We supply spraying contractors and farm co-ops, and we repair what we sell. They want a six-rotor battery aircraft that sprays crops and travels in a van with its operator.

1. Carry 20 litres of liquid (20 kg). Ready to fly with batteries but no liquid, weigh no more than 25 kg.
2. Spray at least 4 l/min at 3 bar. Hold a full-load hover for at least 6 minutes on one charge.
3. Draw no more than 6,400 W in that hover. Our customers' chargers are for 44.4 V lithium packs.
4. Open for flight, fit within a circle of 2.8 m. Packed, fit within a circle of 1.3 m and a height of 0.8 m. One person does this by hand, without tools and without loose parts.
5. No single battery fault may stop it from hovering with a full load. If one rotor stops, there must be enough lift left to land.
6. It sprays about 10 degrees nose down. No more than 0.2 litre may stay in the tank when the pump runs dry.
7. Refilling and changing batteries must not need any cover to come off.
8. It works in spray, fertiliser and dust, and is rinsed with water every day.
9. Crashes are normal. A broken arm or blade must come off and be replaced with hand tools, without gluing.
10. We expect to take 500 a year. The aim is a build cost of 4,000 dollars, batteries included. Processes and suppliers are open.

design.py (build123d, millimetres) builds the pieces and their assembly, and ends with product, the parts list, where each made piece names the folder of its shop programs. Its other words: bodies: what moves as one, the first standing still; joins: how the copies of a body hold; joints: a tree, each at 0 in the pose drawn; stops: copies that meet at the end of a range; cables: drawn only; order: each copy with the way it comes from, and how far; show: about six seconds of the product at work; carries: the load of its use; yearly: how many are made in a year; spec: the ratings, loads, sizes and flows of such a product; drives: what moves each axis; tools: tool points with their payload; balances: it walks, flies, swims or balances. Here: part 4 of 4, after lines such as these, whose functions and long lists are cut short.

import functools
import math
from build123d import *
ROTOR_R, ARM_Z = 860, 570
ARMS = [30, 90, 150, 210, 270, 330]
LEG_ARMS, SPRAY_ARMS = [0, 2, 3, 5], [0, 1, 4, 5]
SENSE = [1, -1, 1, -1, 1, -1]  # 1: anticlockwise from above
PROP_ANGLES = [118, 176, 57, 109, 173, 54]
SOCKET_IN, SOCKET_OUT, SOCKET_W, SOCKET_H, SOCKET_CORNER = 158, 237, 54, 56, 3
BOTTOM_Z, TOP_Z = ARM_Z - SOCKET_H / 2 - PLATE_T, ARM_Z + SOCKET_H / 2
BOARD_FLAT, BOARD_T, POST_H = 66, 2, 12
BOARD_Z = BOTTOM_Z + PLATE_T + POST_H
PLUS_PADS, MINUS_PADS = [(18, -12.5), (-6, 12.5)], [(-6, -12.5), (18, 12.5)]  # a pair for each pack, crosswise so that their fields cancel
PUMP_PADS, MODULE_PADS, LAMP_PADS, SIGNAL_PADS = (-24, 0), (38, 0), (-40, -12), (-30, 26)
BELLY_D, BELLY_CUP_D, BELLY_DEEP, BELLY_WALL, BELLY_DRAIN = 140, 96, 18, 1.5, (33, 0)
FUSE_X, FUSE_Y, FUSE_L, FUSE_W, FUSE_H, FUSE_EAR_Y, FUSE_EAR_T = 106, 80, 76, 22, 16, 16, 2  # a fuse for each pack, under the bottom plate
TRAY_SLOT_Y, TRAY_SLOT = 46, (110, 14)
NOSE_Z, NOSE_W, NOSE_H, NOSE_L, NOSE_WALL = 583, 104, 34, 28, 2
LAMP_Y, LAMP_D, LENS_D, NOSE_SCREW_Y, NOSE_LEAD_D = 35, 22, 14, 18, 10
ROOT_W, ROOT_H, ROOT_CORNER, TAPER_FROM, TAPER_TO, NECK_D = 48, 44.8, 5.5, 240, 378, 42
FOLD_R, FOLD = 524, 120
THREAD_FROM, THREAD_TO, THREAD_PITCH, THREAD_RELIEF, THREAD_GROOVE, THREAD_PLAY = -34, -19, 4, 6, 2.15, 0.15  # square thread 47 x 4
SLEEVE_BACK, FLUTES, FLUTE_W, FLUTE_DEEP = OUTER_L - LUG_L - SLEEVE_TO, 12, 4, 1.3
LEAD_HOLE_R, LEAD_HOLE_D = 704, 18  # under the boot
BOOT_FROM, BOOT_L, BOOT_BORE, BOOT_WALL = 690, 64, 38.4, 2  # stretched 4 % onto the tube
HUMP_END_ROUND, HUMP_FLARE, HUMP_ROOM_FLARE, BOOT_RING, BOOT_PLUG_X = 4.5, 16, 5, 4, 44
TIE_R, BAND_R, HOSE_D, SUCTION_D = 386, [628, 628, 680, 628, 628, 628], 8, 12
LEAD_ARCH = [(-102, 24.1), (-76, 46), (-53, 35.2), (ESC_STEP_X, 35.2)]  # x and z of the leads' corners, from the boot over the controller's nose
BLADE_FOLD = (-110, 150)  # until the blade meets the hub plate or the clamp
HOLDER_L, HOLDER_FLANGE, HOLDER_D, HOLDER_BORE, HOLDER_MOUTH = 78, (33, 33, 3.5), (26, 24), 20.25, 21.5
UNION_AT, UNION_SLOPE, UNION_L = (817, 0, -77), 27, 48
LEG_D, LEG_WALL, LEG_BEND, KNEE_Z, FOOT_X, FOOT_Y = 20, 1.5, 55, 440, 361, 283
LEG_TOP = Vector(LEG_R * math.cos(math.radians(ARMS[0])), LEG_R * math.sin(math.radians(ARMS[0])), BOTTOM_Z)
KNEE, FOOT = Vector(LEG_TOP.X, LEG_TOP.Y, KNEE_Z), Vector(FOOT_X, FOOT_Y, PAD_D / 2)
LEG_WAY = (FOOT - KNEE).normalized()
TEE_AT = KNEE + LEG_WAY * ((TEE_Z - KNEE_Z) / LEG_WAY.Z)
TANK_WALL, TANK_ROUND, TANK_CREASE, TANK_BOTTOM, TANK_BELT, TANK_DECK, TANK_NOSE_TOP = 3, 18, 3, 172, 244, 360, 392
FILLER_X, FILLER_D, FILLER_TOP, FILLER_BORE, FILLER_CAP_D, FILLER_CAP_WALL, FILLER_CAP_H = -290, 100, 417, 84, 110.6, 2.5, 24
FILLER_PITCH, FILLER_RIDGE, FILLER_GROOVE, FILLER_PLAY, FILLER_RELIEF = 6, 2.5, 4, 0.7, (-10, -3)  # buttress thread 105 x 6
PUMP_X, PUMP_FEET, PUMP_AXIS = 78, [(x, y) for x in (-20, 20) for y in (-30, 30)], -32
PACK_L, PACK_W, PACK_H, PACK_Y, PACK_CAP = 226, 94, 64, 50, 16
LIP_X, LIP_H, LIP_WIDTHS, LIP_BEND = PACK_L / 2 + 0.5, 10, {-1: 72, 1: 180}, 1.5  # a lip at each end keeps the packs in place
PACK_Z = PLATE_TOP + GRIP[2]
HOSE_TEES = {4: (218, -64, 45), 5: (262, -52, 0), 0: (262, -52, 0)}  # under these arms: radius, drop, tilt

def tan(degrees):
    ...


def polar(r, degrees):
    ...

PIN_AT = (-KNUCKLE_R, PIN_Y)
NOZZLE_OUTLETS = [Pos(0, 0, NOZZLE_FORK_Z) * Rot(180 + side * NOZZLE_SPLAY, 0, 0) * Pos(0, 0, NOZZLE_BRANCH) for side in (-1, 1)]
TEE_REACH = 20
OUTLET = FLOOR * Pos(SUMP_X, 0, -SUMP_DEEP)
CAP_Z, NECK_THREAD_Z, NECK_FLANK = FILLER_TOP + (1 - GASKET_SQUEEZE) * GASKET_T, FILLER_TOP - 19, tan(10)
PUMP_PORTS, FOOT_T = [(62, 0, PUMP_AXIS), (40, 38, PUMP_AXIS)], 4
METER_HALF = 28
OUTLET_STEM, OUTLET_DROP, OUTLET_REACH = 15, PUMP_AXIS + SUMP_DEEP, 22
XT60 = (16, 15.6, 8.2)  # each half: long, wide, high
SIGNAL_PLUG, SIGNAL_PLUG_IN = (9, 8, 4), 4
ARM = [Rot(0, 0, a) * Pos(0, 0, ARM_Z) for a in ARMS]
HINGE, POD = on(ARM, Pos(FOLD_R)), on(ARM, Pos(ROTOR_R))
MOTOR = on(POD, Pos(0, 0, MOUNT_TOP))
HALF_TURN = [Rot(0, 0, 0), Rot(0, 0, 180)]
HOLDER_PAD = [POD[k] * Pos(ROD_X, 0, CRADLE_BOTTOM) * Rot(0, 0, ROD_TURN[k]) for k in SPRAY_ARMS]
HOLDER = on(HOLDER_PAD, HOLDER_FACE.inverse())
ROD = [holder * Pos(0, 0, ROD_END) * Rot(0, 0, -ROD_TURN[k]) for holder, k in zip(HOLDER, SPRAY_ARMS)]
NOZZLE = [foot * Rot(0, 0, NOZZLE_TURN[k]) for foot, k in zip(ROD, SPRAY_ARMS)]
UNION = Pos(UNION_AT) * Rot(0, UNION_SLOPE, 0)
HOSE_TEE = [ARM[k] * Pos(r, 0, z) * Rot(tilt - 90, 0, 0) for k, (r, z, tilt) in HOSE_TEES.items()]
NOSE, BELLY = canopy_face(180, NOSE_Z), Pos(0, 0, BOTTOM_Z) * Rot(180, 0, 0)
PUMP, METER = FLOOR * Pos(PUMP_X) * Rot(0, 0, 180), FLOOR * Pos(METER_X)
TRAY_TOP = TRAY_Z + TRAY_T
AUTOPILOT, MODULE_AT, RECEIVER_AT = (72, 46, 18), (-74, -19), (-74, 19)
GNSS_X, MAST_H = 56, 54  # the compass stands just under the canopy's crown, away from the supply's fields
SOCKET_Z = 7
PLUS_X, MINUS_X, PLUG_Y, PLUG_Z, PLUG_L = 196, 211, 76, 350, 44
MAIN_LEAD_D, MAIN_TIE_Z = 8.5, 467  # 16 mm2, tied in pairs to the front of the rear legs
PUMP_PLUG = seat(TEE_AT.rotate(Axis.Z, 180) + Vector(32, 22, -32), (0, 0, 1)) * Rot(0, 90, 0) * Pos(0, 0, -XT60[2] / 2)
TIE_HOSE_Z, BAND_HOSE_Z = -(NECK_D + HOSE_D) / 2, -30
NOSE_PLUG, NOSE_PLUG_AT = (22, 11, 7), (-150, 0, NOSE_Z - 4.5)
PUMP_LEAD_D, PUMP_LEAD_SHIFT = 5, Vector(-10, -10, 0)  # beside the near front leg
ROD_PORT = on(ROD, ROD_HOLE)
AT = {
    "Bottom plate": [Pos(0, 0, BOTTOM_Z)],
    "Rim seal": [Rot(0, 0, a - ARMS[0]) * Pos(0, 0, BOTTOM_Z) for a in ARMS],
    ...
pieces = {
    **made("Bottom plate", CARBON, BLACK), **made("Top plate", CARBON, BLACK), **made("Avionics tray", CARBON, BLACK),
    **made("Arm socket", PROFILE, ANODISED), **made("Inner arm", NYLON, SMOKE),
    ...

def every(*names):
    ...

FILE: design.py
def share(k, count, *names):
    """The copies of each piece that belong to the k-th of count like assemblies."""
    return [copy for name in names for copy in every(name)[k * len(AT[name]) // count:(k + 1) * len(AT[name]) // count]]


def place_of(copy):
    name, _, number = copy.rpartition("-")
    return AT[name][int(number) - 1]


def point(frame, spot=(0, 0, 0)):
    return [round(v, 3) for v in (frame * Pos(*spot)).position]


def heading(frame, way):
    return [round(v, 6) for v in ((frame * Pos(*way)).position - frame.position).normalized()]


def blades_of(k):
    return share(k // 2, 3, "Blade CCW" if SENSE[k] > 0 else "Blade CW")


def sprayer_of(k):
    return share(SPRAY_ARMS.index(k), 4, "Rod holder", "Holder screw", "Drop rod", "Rod grommet", "Nozzle body", "Nozzle screw", "Nozzle cap", "Hose union", "Union collar", "Hose clip", "Hose band") if k in SPRAY_ARMS else [f"Arm band-{k - 1}"]


# ================================================================ bodies and joints
X, Y, Z, BELOW = (1, 0, 0), (0, 1, 0), (0, 0, 1), (0, 0, -1)
bodies = {"frame": ["Bottom plate-1"], "filler cap": every("Filler cap", "Cap gasket", "Vent valve"), "pump rotor": ["Pump rotor-1"]}
joints = [{"name": "filler cap", "type": "screw", "on": "frame", "moves": "filler cap", "at": [FILLER_X, 0, CAP_Z], "axis": Z, "pitch": FILLER_PITCH, "range": [0, 1440], "comes_out": True},
          {"name": "pump", "type": "hinge", "on": "frame", "moves": "pump rotor", "at": point(AT["Pump rotor"][0]), "axis": X}]
drives = [{"joint": "pump", "by": ["Pump-1", "Pump rotor-1"], "rated": 0.15, "peak": 0.3, "speed": 18000}]
stops, UNSCREWED = [], 360 * SLEEVE_BACK / THREAD_PITCH


def stowed(k):
    """Rotor k turned square to its arm by the shortest way, with both blades laid inward along the arm."""
    turn = (ARMS[k] - PROP_ANGLES[k]) % 180 - 90
    swing = SENSE[k] * (90 if (PROP_ANGLES[k] + turn - ARMS[k]) % 360 == 90 else -90)
    return {f"rotor {k + 1}": SENSE[k] * turn, f"blade {k + 1}a": swing, f"blade {k + 1}b": -swing}


for k in range(6):
    n = k + 1
    bodies[f"arm {n}"] = sprayer_of(k) + share(k, 6, "Outer hinge", "Tube clamp", "Stub pin", "Outer lug screw", "Outer locating screw", "Arm tube", "Lead boot", "Motor mount", "Pod cradle", "Pod bolt",
                                               "Speed controller", "Controller socket", "Controller plug", "Motor base", "Motor dowel", "Motor screw", "Stator core", "Stator winding",
                                               "Phase plug", "Bearing outer ring", "Arm strap")
    bodies[f"sleeve {n}"] = share(k, 6, "Sleeve", "Friction ring")
    bodies[f"rotor {n}"] = share(k, 6, "Motor bell", "Magnet ring", "Motor shaft", "Circlip", "Bearing inner ring", "Bearing spacer", "Wave washer", "Hub plate", "Hub screw", "Blade clamp", "Blade bolt",
                                 "Blade bush", "Bolt washer", "Disc spring", "Lower blade washer", "Upper blade washer")
    joints += [
        {"name": f"fold {n}", "type": "hinge", "on": "frame", "moves": f"arm {n}", "at": point(HINGE[k], PIN_AT), "axis": BELOW, "range": [0, FOLD], "holds_by": [f"Sleeve-{n}", f"Outer hinge-{n}"],
         "after": {f"sleeve {n}": UNSCREWED, **stowed(k), **stowed((k - 1) % 6)}},
        {"name": f"sleeve {n}", "type": "screw", "on": f"arm {n}", "moves": f"sleeve {n}", "at": point(HINGE[k]), "axis": heading(ARM[k], X), "pitch": THREAD_PITCH,
         "range": [0, UNSCREWED], "holds_by": [f"Friction ring-{n}", f"Tube clamp-{n}"], "comes_out": True},  # it leaves its thread after five turns and slides the rest of the way
        {"name": f"rotor {n}", "type": "hinge", "on": f"arm {n}", "moves": f"rotor {n}", "at": point(MOTOR[k]), "axis": [0, 0, SENSE[k]]}]
    stops += [{"joint": f"fold {n}", "at": end, "between": [f"Outer hinge-{n}", f"Inner hinge-{n}"]} for end in (0, FOLD)]
    stops += [{"joint": f"sleeve {n}", "at": end, "between": [f"Sleeve-{n}", f"{name}-{n}"]} for end, name in ((0, "Outer hinge"), (UNSCREWED, "Tube clamp"))]
    drives.append({"joint": f"rotor {n}", "by": [f"Stator core-{n}", f"Magnet ring-{n}"], "rated": 2.7, "peak": 6.3, "speed": 32000})
    for j, blade in enumerate(blades_of(k)):
        name = f"blade {n}{'ab'[j]}"
        bodies[name] = [blade, f"Blade tang-{2 * k + j + 1}"]
        joints.append({"name": name, "type": "hinge", "on": f"rotor {n}", "moves": name, "at": point(place_of(blade)), "axis": [0, 0, SENSE[k]], "range": list(BLADE_FOLD),
                       "holds_by": [f"Upper blade washer-{2 * k + j + 1}", blade]})


def joined(how, first, second):
    """Joins each copy of the one piece to its share of the other's."""
    many, few = sorted((every(first), every(second)), key=len, reverse=True)
    return [[copy, few[k * len(few) // len(many)], how] for k, copy in enumerate(many)]


# The plugs hold by their sprung contacts, the strap shuts by hook and loop, and the avionics stick on foam pads
joins = [pair for how, pairs in {
    "press": [("Hinge pin", "Inner hinge"), ("Bearing outer ring", "Motor base"), ("Bearing inner ring", "Motor shaft"), ("Motor shaft", "Motor bell"), ("Motor dowel", "Motor base"),
              ("Blade bush", "Hub plate"), ("Skid pad", "Landing loop"), ("Lead boot", "Arm tube"), ("Clinch nut", "Canopy bracket"), ("Cap gasket", "Filler cap"),
              ("Strainer", "Outlet grommet"), ("Rod grommet", "Drop rod"), ("Arm plug", "Inner arm"), ("Arm power plug", "Arm power socket"), ("Pump plug", "Pump socket"),
              ("Controller plug", "Controller socket"), ("Signal plug", "Flight controller"), ("Outer hinge", "Tube clamp"), ("Stub pin", "Outer hinge"), ("Tank insert", "Tank")],
    "clamp": [("Inner hinge", "Inner arm"), ("Tube clamp", "Arm tube"), ("Motor mount", "Arm tube"), ("Pod cradle", "Arm tube"),
              *[(half, tube) for half in ("Tee cap", "Tee body") for tube in ("Landing loop", "Tank rail")],
              ("Tank hanger", "Tank rail"), ("Hanger cap", "Tank rail"), ("Nozzle body", "Drop rod")],
    "glue": [("Stator core", "Motor base"), ("Magnet ring", "Motor bell"), ("Speed controller", "Motor mount"), ("Drop rod", "Rod holder"),
             ("Flight controller", "Avionics tray"), ("Receiver mast", "Avionics tray"), ("Satellite receiver", "Receiver mast"), ("Power module", "Avionics tray"),
             ("Radio receiver", "Avionics tray"), ("Camera", "Nose case"), ("Lamp", "Nose case"), ("Notch trim", "Canopy"), ("Rim seal", "Bottom plate"), ("Grip strip", "Battery plate")],
    "snap": [("Circlip", "Motor shaft"), ("Vent valve", "Filler cap"), ("Outlet grommet", "Tank")],
    "solder": [("Arm power socket", "Power board"), ("Ideal diode", "Power board")],
    "tie": [("Battery strap", "Battery"), ("Battery strap", "Footman loop"), ("Arm strap", "Arm tube")]}.items() for first, second in pairs for pair in joined(how, first, second)]
joins += [[blade, tang, "overmould"] for k in range(6) for blade, tang in zip(blades_of(k), share(k, 6, "Blade tang"))]
joins += [[f"Hose tie-{j + 1}", f"Inner arm-{k + 1}", "tie"] for j, k in enumerate(SPRAY_ARMS)]
joins += [[f"Hose clip-{j + 1}", f"Arm tube-{k + 1}", "tie"] for j, k in enumerate(SPRAY_ARMS)]
joins += [[tie, "Landing loop-2", "tie"] for tie in every("Leg tie")] + [[tie, loop, "tie"] for tie, loop in zip(every("Lead tie"), every("Landing loop")[::-1])]
joins += [[sprayer_of(k)[-1], f"Arm tube-{k + 1}", "tie"] for k in range(6)]


# ================================================================ order of assembly
def put(copies, way=None, travel=40, **more):
    """A step; the way that it comes from is given in the first copy's own frame."""
    copies = [copies] if isinstance(copies, str) else copies
    return {"put": copies, **({"from": heading(place_of(copies[0]), way), "travel": travel} if way else {}), **more}


def each(copies, way=Z, travel=40):
    return [put(copy, way, travel) for copy in copies]


def group(name, steps, way, travel, **more):
    return [{"group": name, "steps": steps}, {"put": [f"@{name}"], "from": list(way), "travel": travel, **more}]


def arm_root(k):
    def own(name):
        return share(k, 6, name)

    arm = group(f"inner arm {k + 1}", [put(own("Inner arm")), put(own("Cross spacer"), Z, 55), put(own("Arm plug"), Z, 10)], heading(ARM[k], X), 90)
    root = [put(own("Arm socket")), *arm, put(own("Root screw"), Z), put(own("Cross bolt"), Z, 70), put(own("Cross nut"), Z)]
    return [*group(f"root {k + 1}", root, Z, 40), put(own("Bottom screw"), Z)]


def outer_arm(k):
    """The harness, a plug at each end, is drawn in at the tube's hole before the boot goes over it; its socket and the controller's plug are tucked into the hump.
    Each rotor is balanced before it meets its stator."""
    def own(*names):
        return share(k, 6, *names)

    out = heading(ARM[k], X)
    sleeve = group(f"lock {k + 1}", [put(own("Sleeve")), put(own("Friction ring"), Z, 10)], out, 70, lead=THREAD_PITCH, at=point(HINGE[k]))
    hinge = [put(own("Inner hinge")), put(own("Outer hinge"), X), put(own("Hinge pin"), Z), *sleeve, put(own("Tube clamp"), X), put(own("Stub pin"), BELOW, 10)]
    rotor = [put(own("Motor bell")), put(own("Magnet ring"), BELOW), put(own("Motor shaft"), Z, 50), put(own("Wave washer"), BELOW)]
    hub = [put(own("Hub plate")), put(own("Blade bush"), BELOW)]
    lower, upper = zip(own("Bearing outer ring"), own("Bearing inner ring"))  # the upper inner ring is backed through the empty lower seat while the shaft goes in
    pod = [put(own("Motor base")), put(own("Motor dowel"), BELOW), put(list(upper), Z), put(own("Stator core", "Stator winding", "Phase plug"), Z), *group(f"rotor {k + 1}", rotor, Z, 45),
           put(own("Bearing spacer"), BELOW), put(list(lower), BELOW), put(own("Circlip"), BELOW), put(own("Speed controller"), BELOW), put(own("Motor mount"), BELOW),
           put(own("Motor screw"), Z, 50), *group(f"hub {k + 1}", hub, Z, 30), put(own("Hub screw"), Z)]
    return [*group(f"hinge {k + 1}", hinge, out, 50), put(own("Inner locating screw"), Z), put(own("Inner lug screw"), Z), put(own("Arm tube"), X, 100), put(own("Outer locating screw"), Z),
            put(own("Outer lug screw"), Z), put(own("Lead boot"), X, 230), put(own("Controller socket"), X), put(own("Controller plug"), X), *group(f"pod {k + 1}", pod, Z, 40),
            put(own("Pod cradle"), BELOW), put(own("Pod bolt"), Z), put(own("Arm power plug"), path=[[*polar(8, ARMS[k]), 0], [0, 0, 90]])]


def landing_gear(k):
    loop = f"Landing loop-{k + 1}"
    return group(f"loop {k + 1}", [put(loop), *[put(pad, along=loop) for pad in share(k, 2, "Skid pad")]], BELOW, 50)


def tank_rail(k):
    steps = [put(f"Tank rail-{k + 1}")]
    for j in (2 * k, 2 * k + 1):
        steps += [put(share(j, 4, "Hanger cap"), BELOW), put(share(j, 4, "Tank hanger"), Z), put(share(j, 4, "Hanger screw", "Hanger bolt"), Z)]
    return [*group(f"rail {k + 1}", steps, heading(HALF_TURN[k], Y), 60), put(share(k, 2, "Tank washer"), Z), put(share(k, 2, "Tank screw"), Z)]


def rail_clamps(k):
    return [step for j in (2 * k, 2 * k + 1) for step in (*each(share(j, 4, "Tee body", "Tee cap")), put(share(j, 4, "Tee screw", "Tee bolt"), Z))]


def sprayer(j):
    def own(*names):
        return share(j, 4, *names)

    past_the_post = [[far * v for v in heading(frame[j], BELOW)] for frame, far in ((HOLDER_PAD, 10), (HOLDER, HOLDER_L))]
    return [put(own("Rod holder"), BELOW), put(own("Holder screw"), path=past_the_post), put(own("Drop rod"), BELOW, 85), put(own("Rod grommet"), Z, 25),
            put(own("Nozzle body", "Nozzle cap"), BELOW), put(own("Nozzle screw"), Z), put(own("Hose union", "Union collar"), BELOW), put(own("Hose tie", "Hose clip", "Hose band"), in_place="tied")]


def propeller(k):
    blades = [step for blade, tang in zip(blades_of(k), share(k, 6, "Blade tang")) for step in group(f"moulding of {blade}", [put(tang), put(blade, Z)], Z, 40)]
    return [put(share(k, 6, "Lower blade washer"), Z), *blades, *[put(share(k, 6, name), Z) for name in ("Upper blade washer", "Disc spring", "Blade clamp", "Bolt washer", "Blade bolt")]]


order = [put("Bottom plate-1"), *each(every("Rim seal"), X, 20), *[step for k in range(6) for step in arm_root(k)],
         *group("belly", [put("Belly cover-1"), put(every("Main gland", "Pump gland"), Z), put(every("Main gland nut", "Pump gland nut"), Z)], BELOW, 30), put(every("Belly screw"), Z), put(every("Board post"), Z),
         *group("board", [put("Power board-1"), put(every("Arm power socket", "Ideal diode"), Z)], Z, 70), put(every("Board screw"), Z), put("Nose plug-1", Z),
         put(every("Main fuse"), BELOW), put(every("Fuse screw"), Z), put(every("Fuse nut"), Z)]
for k in range(3):
    order += [*group(f"bracket {k + 1}", [put(f"Canopy bracket-{k + 1}"), put(f"Clinch nut-{k + 1}", Z, 10)], Z, 70), put(share(k, 3, "Bracket screw"), Z), put(share(k, 3, "Bracket nut"), Z)]
order += [*group("deck", [put("Top plate-1"), put(every("Tray post"), Z), put(every("Post screw"), Z)], Z, 30), put(every("Top screw"), Z), *[step for k in range(6) for step in outer_arm(k)],
          put("Avionics tray-1", Z), put(every("Tray screw"), Z), put(every("Flight controller", "Receiver mast", "Power module", "Radio receiver"), Z), put("Satellite receiver-1", Z),
          *each(every("Signal plug"), X, 6), put(every("Leg socket"), BELOW), put(every("Leg screw"), Z), *landing_gear(0), *landing_gear(1), *each(every("Leg bolt", "Leg nut"))]
tank = [put("Tank-1"), *each(every("Tank insert"), Z, 12), put("Outlet grommet-1", BELOW), put("Strainer-1", BELOW), put("Flow meter-1", BELOW), put(["Pump-1", "Pump rotor-1"], BELOW), put(every("Pump screw"), Z),
        put("Battery plate-1", Z), put(every("Grip strip", "Footman loop"), Z), put(every("Deck screw"), Z), *tank_rail(0), *tank_rail(1)]
nose = [put("Nose case-1"), put(every("Camera", "Lamp"), BELOW)]
canopy = [put("Canopy-1"), *each(every("Notch trim"), (0, -1, 0), 80), *group("nose", nose, heading(NOSE, Z), 20), put(every("Nose screw"), Z)]
order += [*group("tank", tank, BELOW, 400), *rail_clamps(0), *rail_clamps(1), *[step for j in range(4) for step in sprayer(j)], put(every("Arm band", "Arm strap", "Leg tie", "Lead tie"), in_place="tied"), *each(every("Hose tee"), X, 20),
          *group("pump plug", [put("Pump socket-1"), put("Pump plug-1", X, 15)], BELOW, 30), *[put(share(k, 2, "Battery", "Battery end"), path=[[0, 0, LIP_H], [300, 0, 0]]) for k in range(2)],
          put("Battery strap-1", in_place="threaded"), put(every("Plus plug"), X), put(every("Minus plug"), X), *group("cap", [put("Filler cap-1"), put("Cap gasket-1", BELOW), put("Vent valve-1", Z)], Z, 30, lead=FILLER_PITCH, at=[FILLER_X, 0, CAP_Z]),
          *group("canopy", canopy, Z, 130), *each(every("Canopy screw")), *[step for k in range(6) for step in propeller(k)]]


# ================================================================ cables and hoses
def lead(d, finish, corners, outer=None, share_of_run=0):
    """A cable between corners, bent at 3.3 diameters, or more widely over a share of its runs. outer: the arm whose fold it crosses."""
    corners = [Vector(q) for q in corners]
    ways = [(b - a).normalized() for a, b in zip(corners, corners[1:])]
    stations = [(corners[0], ways[0])]
    for last, corner, following, before, after in zip(corners, corners[1:], corners[2:], ways, ways[1:]):
        reach = max(3.3 * d * tan(before.get_angle(after) / 2), d / 2, share_of_run * min((corner - last).length, (following - corner).length))
        stations += [(corner - before * reach, before), (corner + after * reach, after)]
    stations.append((corners[-1], ways[-1]))

    def body(spot):
        return f"arm {outer + 1}" if outer is not None and spot.dot(Vector(heading(ARM[outer], X))) > FOLD_R else "frame"

    return {"d": d, "finish": finish, "through": [[body(spot), [round(v, 2) for v in spot], [round(v, 4) for v in way]] for spot, way in stations]}


def points_in(frame, *spots):
    return [point(frame, spot) for spot in spots]


def to_controller(k, y, z):
    """From an arm's root, past the cross bolt, through the fold and out to the socket in the boot. The waves each side of the fold hold the 30 mm that folding takes."""
    waves = [(FOLD_R + x, y, rise) for x, rise in ((-188, -11), (-152, 13), (-116, -13), (-80, 13), (-44, -2), (30, -2), (60, -13), (96, 13), (132, -13))]
    socket_x, socket_z = BOOT_FROM + BOOT_PLUG_X - XT60[0], LEAD_ARCH[0][1]
    return points_in(ARM[k], (SOCKET_IN - 20, y, z), (TAPER_FROM, y, z), *waves, (LEAD_HOLE_R - 22, y, 0), (LEAD_HOLE_R + 7, y, socket_z), (socket_x, y, socket_z))


def over_controller(k, y):
    """One of the controller's own leads, from its plug in the boot."""
    return points_in(POD[k], (BOOT_FROM + BOOT_PLUG_X + XT60[0] - ROTOR_R, y, LEAD_ARCH[0][1]), *[(x, y, z) for x, z in LEAD_ARCH])


def from_socket(k, *spots):
    """From the back of one of the flight controller's plugs, in the plug's frame."""
    return points_in(AT["Signal plug"][k], (SIGNAL_PLUG[0] - SIGNAL_PLUG_IN, 0, 0), *spots)


def pack_leads(side):
    """From a pack to its two plugs; from these by the rear leg, where they hang clear of the pack's way out, past the fuse and up through the glands.
    Plus and minus run together, and leave under 3 uT across the compass in a hover."""
    d, fuse_z, reach = MAIN_LEAD_D, BOTTOM_Z - FUSE_H / 2, 3.3 * MAIN_LEAD_D
    fuse_in, fuse_out, under = FUSE_X + FUSE_L / 2, FUSE_X - FUSE_L / 2, BOTTOM_Z - BELLY_DEEP - 31 - reach
    ways = []
    for x, pads, finish, k in ((PLUS_X, PLUS_PADS, RED, 0), (MINUS_X, MINUS_PADS, DARK, 1)):
        out_z, leg_x, (pad_x, pad_y) = PACK_Z + 35 + k * d, LEG_TOP.X - LEG_D / 2 - (1.5 - k) * d, pads[side > 0]
        low, y, z = PLUG_Z - PLUG_L / 2 - reach, FUSE_Y - k * (d + 1), fuse_z - k * (FUSE_H + d) / 2
        run_z = under - (d + 1) * (pad_x < 0)
        pack = [(PACK_L / 2, PACK_Y, out_z), (PACK_L / 2 + 20, PACK_Y, out_z), (x, 18, out_z), (x, 18, low), (x, PLUG_Y, low), (x, PLUG_Y, PLUG_Z - PLUG_L / 2)]
        rise = [(x, PLUG_Y, PLUG_Z + PLUG_L / 2), (x, PLUG_Y, PLUG_Z + 40), (leg_x, LEG_TOP.Y, MAIN_TIE_Z - 30), (leg_x, LEG_TOP.Y, MAIN_TIE_Z + 16), (fuse_in + reach + 3 + k * (d + 1), y, z)]
        drop_x = fuse_out - reach - 14 * (pad_x < 0)
        drop = [(drop_x, y, z), (drop_x, y, run_z), (pad_x, abs(pad_y), run_z), (pad_x, abs(pad_y), BOARD_Z)]
        fixed = [rise + drop] if k else [rise + [(fuse_in, y, z)], [(fuse_out, y, z)] + drop]
        ways += [lead(d, DARK if way is not pack else finish, [(u, side * v, w) for u, v, w in way]) for way in (pack, *fixed)]
    return ways


# Supply rails
#   44.4 V, 50.4 V when full; 137 A in a hover at 45 kg and 335 A at the most: two like packs in parallel, charged as a pair.
#     Each has its own 200 A plugs, 16 mm2 leads, 175 A fuse, and pair of eyes and ideal diode on the board, and gives 69 A in the hover and 168 A at the most.
#     Either holds the hover alone. Pulling both red plugs cuts every drive.
#     six speed controllers, rated 60 V, 23 A each in the hover; each limits its supply to 55 A, which gives full thrust (130 N, 4,400 rpm, 57 A in the phases)
#       and up to 3,700 rpm the peak torque (80 A): a 60 A XT60 at each end of two 12 AWG wires, in a braided sleeve through the fold;
#       the outer one lies in the boot and takes the controller's own leads, and the stator plugs into the controller's top
#     pump with its own driver, 1.5 A: fuse on the board, five-core cable down the near front leg
#     power module, rated 75 V, 0.3 A: fuse on the board
#   12 V, 1 A, from the board's fused converter: camera and both lamps, by a plug and a slack loop that let the canopy come off
#   5 V, 3 A, from the power module: flight controller, and through it the satellite receiver, radio receiver and flow meter
# Signals: the flight controller to each speed controller, which reports its current; to the pump and from the flow meter by way of the board; from the camera to the radio; from the ideal diodes to the flight controller by the power module's cables.
# The rotors have no brakes or encoders, and there is no stop button: the radio disarms the motors.
RED, DARK, GREY, CLEAR = "#c8202c rubber", "black rubber", "#b8b8bc rubber", "#dfe6dc plastic"
BOARD_TOP, SIGNAL_Z, ARM_LEAD_Z, TO_SLOT = BOARD_Z + BOARD_T, TRAY_TOP + SOCKET_Z, BOARD_Z + BOARD_T + XT60[2] / 2 - ARM_Z, TRAY_SLOT_Y - AUTOPILOT[1] / 2
cables = pack_leads(-1) + pack_leads(1)
for k in range(6):
    cables += [lead(4.2, DARK, points_in(ARM[k], (BOARD_FLAT + XT60[0], y, ARM_LEAD_Z)) + to_controller(k, y, ARM_LEAD_Z)[1:], k) for y in (-3.6, 3.6)]
    cables.append(lead(2.4, DARK, [*from_socket(k, (TO_SLOT, 0, 0), (TO_SLOT, 0, ARM_Z + 10 - SIGNAL_Z)), *points_in(ARM[k], (110, 0, 10)), *to_controller(k, 0, 10)[1:]], k))
    cables += [lead(d, DARK, over_controller(k, y), k, 0.45) for d, y in ((4.2, -4.2), (3.5, 0), (4.2, 4.2))]
front_leg = [(q + PUMP_LEAD_SHIFT).rotate(Axis.Z, 180) for q in (LEG_TOP + Vector(0, 0, -65), KNEE, TEE_AT + LEG_WAY * -60)]
plug_top, plug_end = Vector(point(PUMP_PLUG, (-XT60[0], 0, XT60[2] / 2))), Vector(point(PUMP_PLUG, (XT60[0], 0, XT60[2] / 2)))
nose_z, (nose_back, nose_front) = NOSE_PLUG_AT[2] + NOSE_PLUG[2] / 2, (NOSE_PLUG_AT[0] + side * NOSE_PLUG[0] / 2 for side in (1, -1))
cables += [
    lead(PUMP_LEAD_D, DARK, [(*PUMP_PADS, BOARD_Z), (*PUMP_PADS, front_leg[0].Z), *front_leg, plug_top + Vector(0, 0, 25), plug_top]),
    lead(PUMP_LEAD_D, DARK, [plug_end, plug_end - Vector(0, 0, 35), (-150, -170, 200), (-95, -140, 180), *points_in(PUMP, (-40, 75, PUMP_AXIS), (-40, 25, PUMP_AXIS))]),
    lead(3, DARK, [*points_in(METER, (0, 0, -44), (0, 0, -76)), *points_in(PUMP, (-10, 0, -76), (-10, 0, PUMP_AXIS - 25))]),
    lead(3.5, RED, [(*MODULE_PADS, BOARD_TOP), (*MODULE_PADS, ARM_Z + 18), (-42, -TRAY_SLOT_Y - 2, ARM_Z + 18), (-42, -TRAY_SLOT_Y - 2, SIGNAL_Z + 6), (MODULE_AT[0], -TRAY_SLOT_Y - 2, SIGNAL_Z + 2),
                    (MODULE_AT[0], MODULE_AT[1] - 15, SIGNAL_Z + 2)]),
    lead(2.4, GREY, [*from_socket(6, (TO_SLOT, 0, 0), (TO_SLOT, 0, ARM_Z + 22 - SIGNAL_Z)), (*SIGNAL_PADS, ARM_Z + 16), (*SIGNAL_PADS, BOARD_TOP)]),
    lead(3, DARK, [*from_socket(7, (15, 0, 0), (15, 0, 24)), (GNSS_X, 20, SIGNAL_Z + 24), (GNSS_X, 20, TRAY_TOP + MAST_H)]),
    *[lead(3, GREY, from_socket(k, (-AUTOPILOT[0] / 2 - x - 23, 0, 0))) for k, (x, y) in ((8, MODULE_AT), (9, RECEIVER_AT))],
    lead(3, DARK, [(*LAMP_PADS, BOARD_TOP), (*LAMP_PADS, nose_z), (-90, LAMP_PADS[1], nose_z), (-90, 38, nose_z), (-112, 38, nose_z), (-112, 2, nose_z), (nose_back, 2, nose_z)]),
    lead(2.4, GREY, [(RECEIVER_AT[0] - 23, RECEIVER_AT[1], SIGNAL_Z), (-126, RECEIVER_AT[1], SIGNAL_Z), (-126, RECEIVER_AT[1], ARM_Z - 10), (-126, -35, ARM_Z - 10), (-126, -35, nose_z),
                     (-126, -2, nose_z), (nose_back, -2, nose_z)]),
    lead(3, DARK, [(nose_front, 0, nose_z), point(NOSE, (0, 0, NOSE_L - NOSE_WALL - 16))]),
    *[lead(2.4, DARK, [(nose_front, side * 3, nose_z), (nose_front - 10, side * 3, nose_z), *points_in(NOSE, (-side * LAMP_Y, 0, -20), (-side * LAMP_Y, 0, NOSE_L - NOSE_WALL - 12))]) for side in (-1, 1)],
]
tee_ends = [[points_in(tee, (0, 0, s * TEE_REACH), (0, 0, s * (TEE_REACH + 18))) for s in (-1, 1)] for tee in HOSE_TEE]
cables += [
    lead(SUCTION_D, CLEAR, [point(OUTLET, (OUTLET_REACH, 0, OUTLET_DROP)), point(METER, (-METER_HALF, 0, PUMP_AXIS))]),
    lead(SUCTION_D, CLEAR, [point(METER, (METER_HALF, 0, PUMP_AXIS)), point(PUMP, PUMP_PORTS[0])]),
    lead(HOSE_D, CLEAR, [*points_in(PUMP, PUMP_PORTS[1], Vector(PUMP_PORTS[1]) + Vector(0, 30)), (-110, -70, 135), (-122, -200, 208), (-102, -212, 292), *tee_ends[0][0][::-1]], share_of_run=0.45),
    lead(HOSE_D, CLEAR, [*tee_ends[0][1], (120, -215, ARM_Z - 45), *tee_ends[1][0][::-1]], share_of_run=0.45),
    lead(HOSE_D, CLEAR, [*tee_ends[1][1], *tee_ends[2][0][::-1]]),
]
for k, port, foot in zip(SPRAY_ARMS, ROD_PORT, ROD):
    start = points_in(HOSE_TEE[list(HOSE_TEES).index(k)], (TEE_REACH, 0, 0), (TEE_REACH + 20, 0, 0)) if k in HOSE_TEES else [*tee_ends[2][1], *points_in(ARM[k], (250, -50, -60), (310, 0, -45))]
    under_arm = points_in(ARM[k], (TIE_R - 25, 0, TIE_HOSE_Z - 1), (TIE_R + 20, 0, TIE_HOSE_Z), (FOLD_R - 50, -6, -33), (FOLD_R + 70, -6, -33), (BAND_R[k] - 15, 0, BAND_HOSE_Z), (BAND_R[k] + 30, 0, BAND_HOSE_Z))
    cables += [lead(HOSE_D, CLEAR, start + under_arm + points_in(ARM[k] * UNION, (-UNION_L / 2 - 25, 0, 0), (-UNION_L / 2, 0, 0)), k),
               lead(HOSE_D, CLEAR, [point(ARM[k] * UNION, (UNION_L / 2, 0, 0)), *points_in(port, (0, 0, 40), (0, 0, 0)), point(foot)], k)]

NUMBERS = range(1, 7)
unlocked = {joint: value for k in range(6) for joint, value in {**stowed(k), f"sleeve {k + 1}": UNSCREWED}.items()}
show = [{"move": unlocked, "seconds": 0.9},
        {"move": {f"fold {n}": FOLD for n in NUMBERS}, "seconds": 1.1},
        {"move": {f"fold {n}": 0 for n in NUMBERS}, "seconds": 1.1},
        {"move": dict.fromkeys(unlocked, 0), "seconds": 0.9},
        {"move": {**{f"rotor {n}": 1800 for n in NUMBERS}, "pump": 1800}, "seconds": 3, "steady": True}]
TANK_BAR, SPRAY_BAR, FULL_THRUST = 0.03, 3, 130  # the tank is vented, and bears only its depth of liquid; newtons a rotor
flows = [{"of": "water", "bar": TANK_BAR, "in": [FILLER_X, 0, TANK_NOSE_TOP], "out": point(OUTLET, (OUTLET_REACH - 2, 0, OUTLET_DROP)), "bore": 6},
         *[{"of": "water", "bar": SPRAY_BAR, "in": point(NOZZLE[0], (0, 0, -3)), "out": point(NOZZLE[0] * tip, (0, 0, 20)), "bore": 1.5} for tip in NOZZLE_OUTLETS]]

product = {
    "name": "Six-rotor folding crop sprayer",
    "yearly": 500,
    "pieces": pieces, "bodies": bodies, "joins": joins, "joints": joints, "stops": stops, "drives": drives, "cables": cables, "order": order, "show": show,
    "balances": True,
    "tools": [{"on": "Tank-1", "at": [-40, 0, 275], "payload_kg": 20}],
    "carries": [{"on": ["Tank-1"], "newtons": 450}],  # liquid and packs at full thrust, 1.8 g
    "spec": {"grams": 25000, "volts": 44.4, "watts": 6400, "flows": flows, "loads": [{"in": "Tank-1", "bar": TANK_BAR}, {"on": "Hub plate-1", "newtons": FULL_THRUST, "way": Z}]},
}
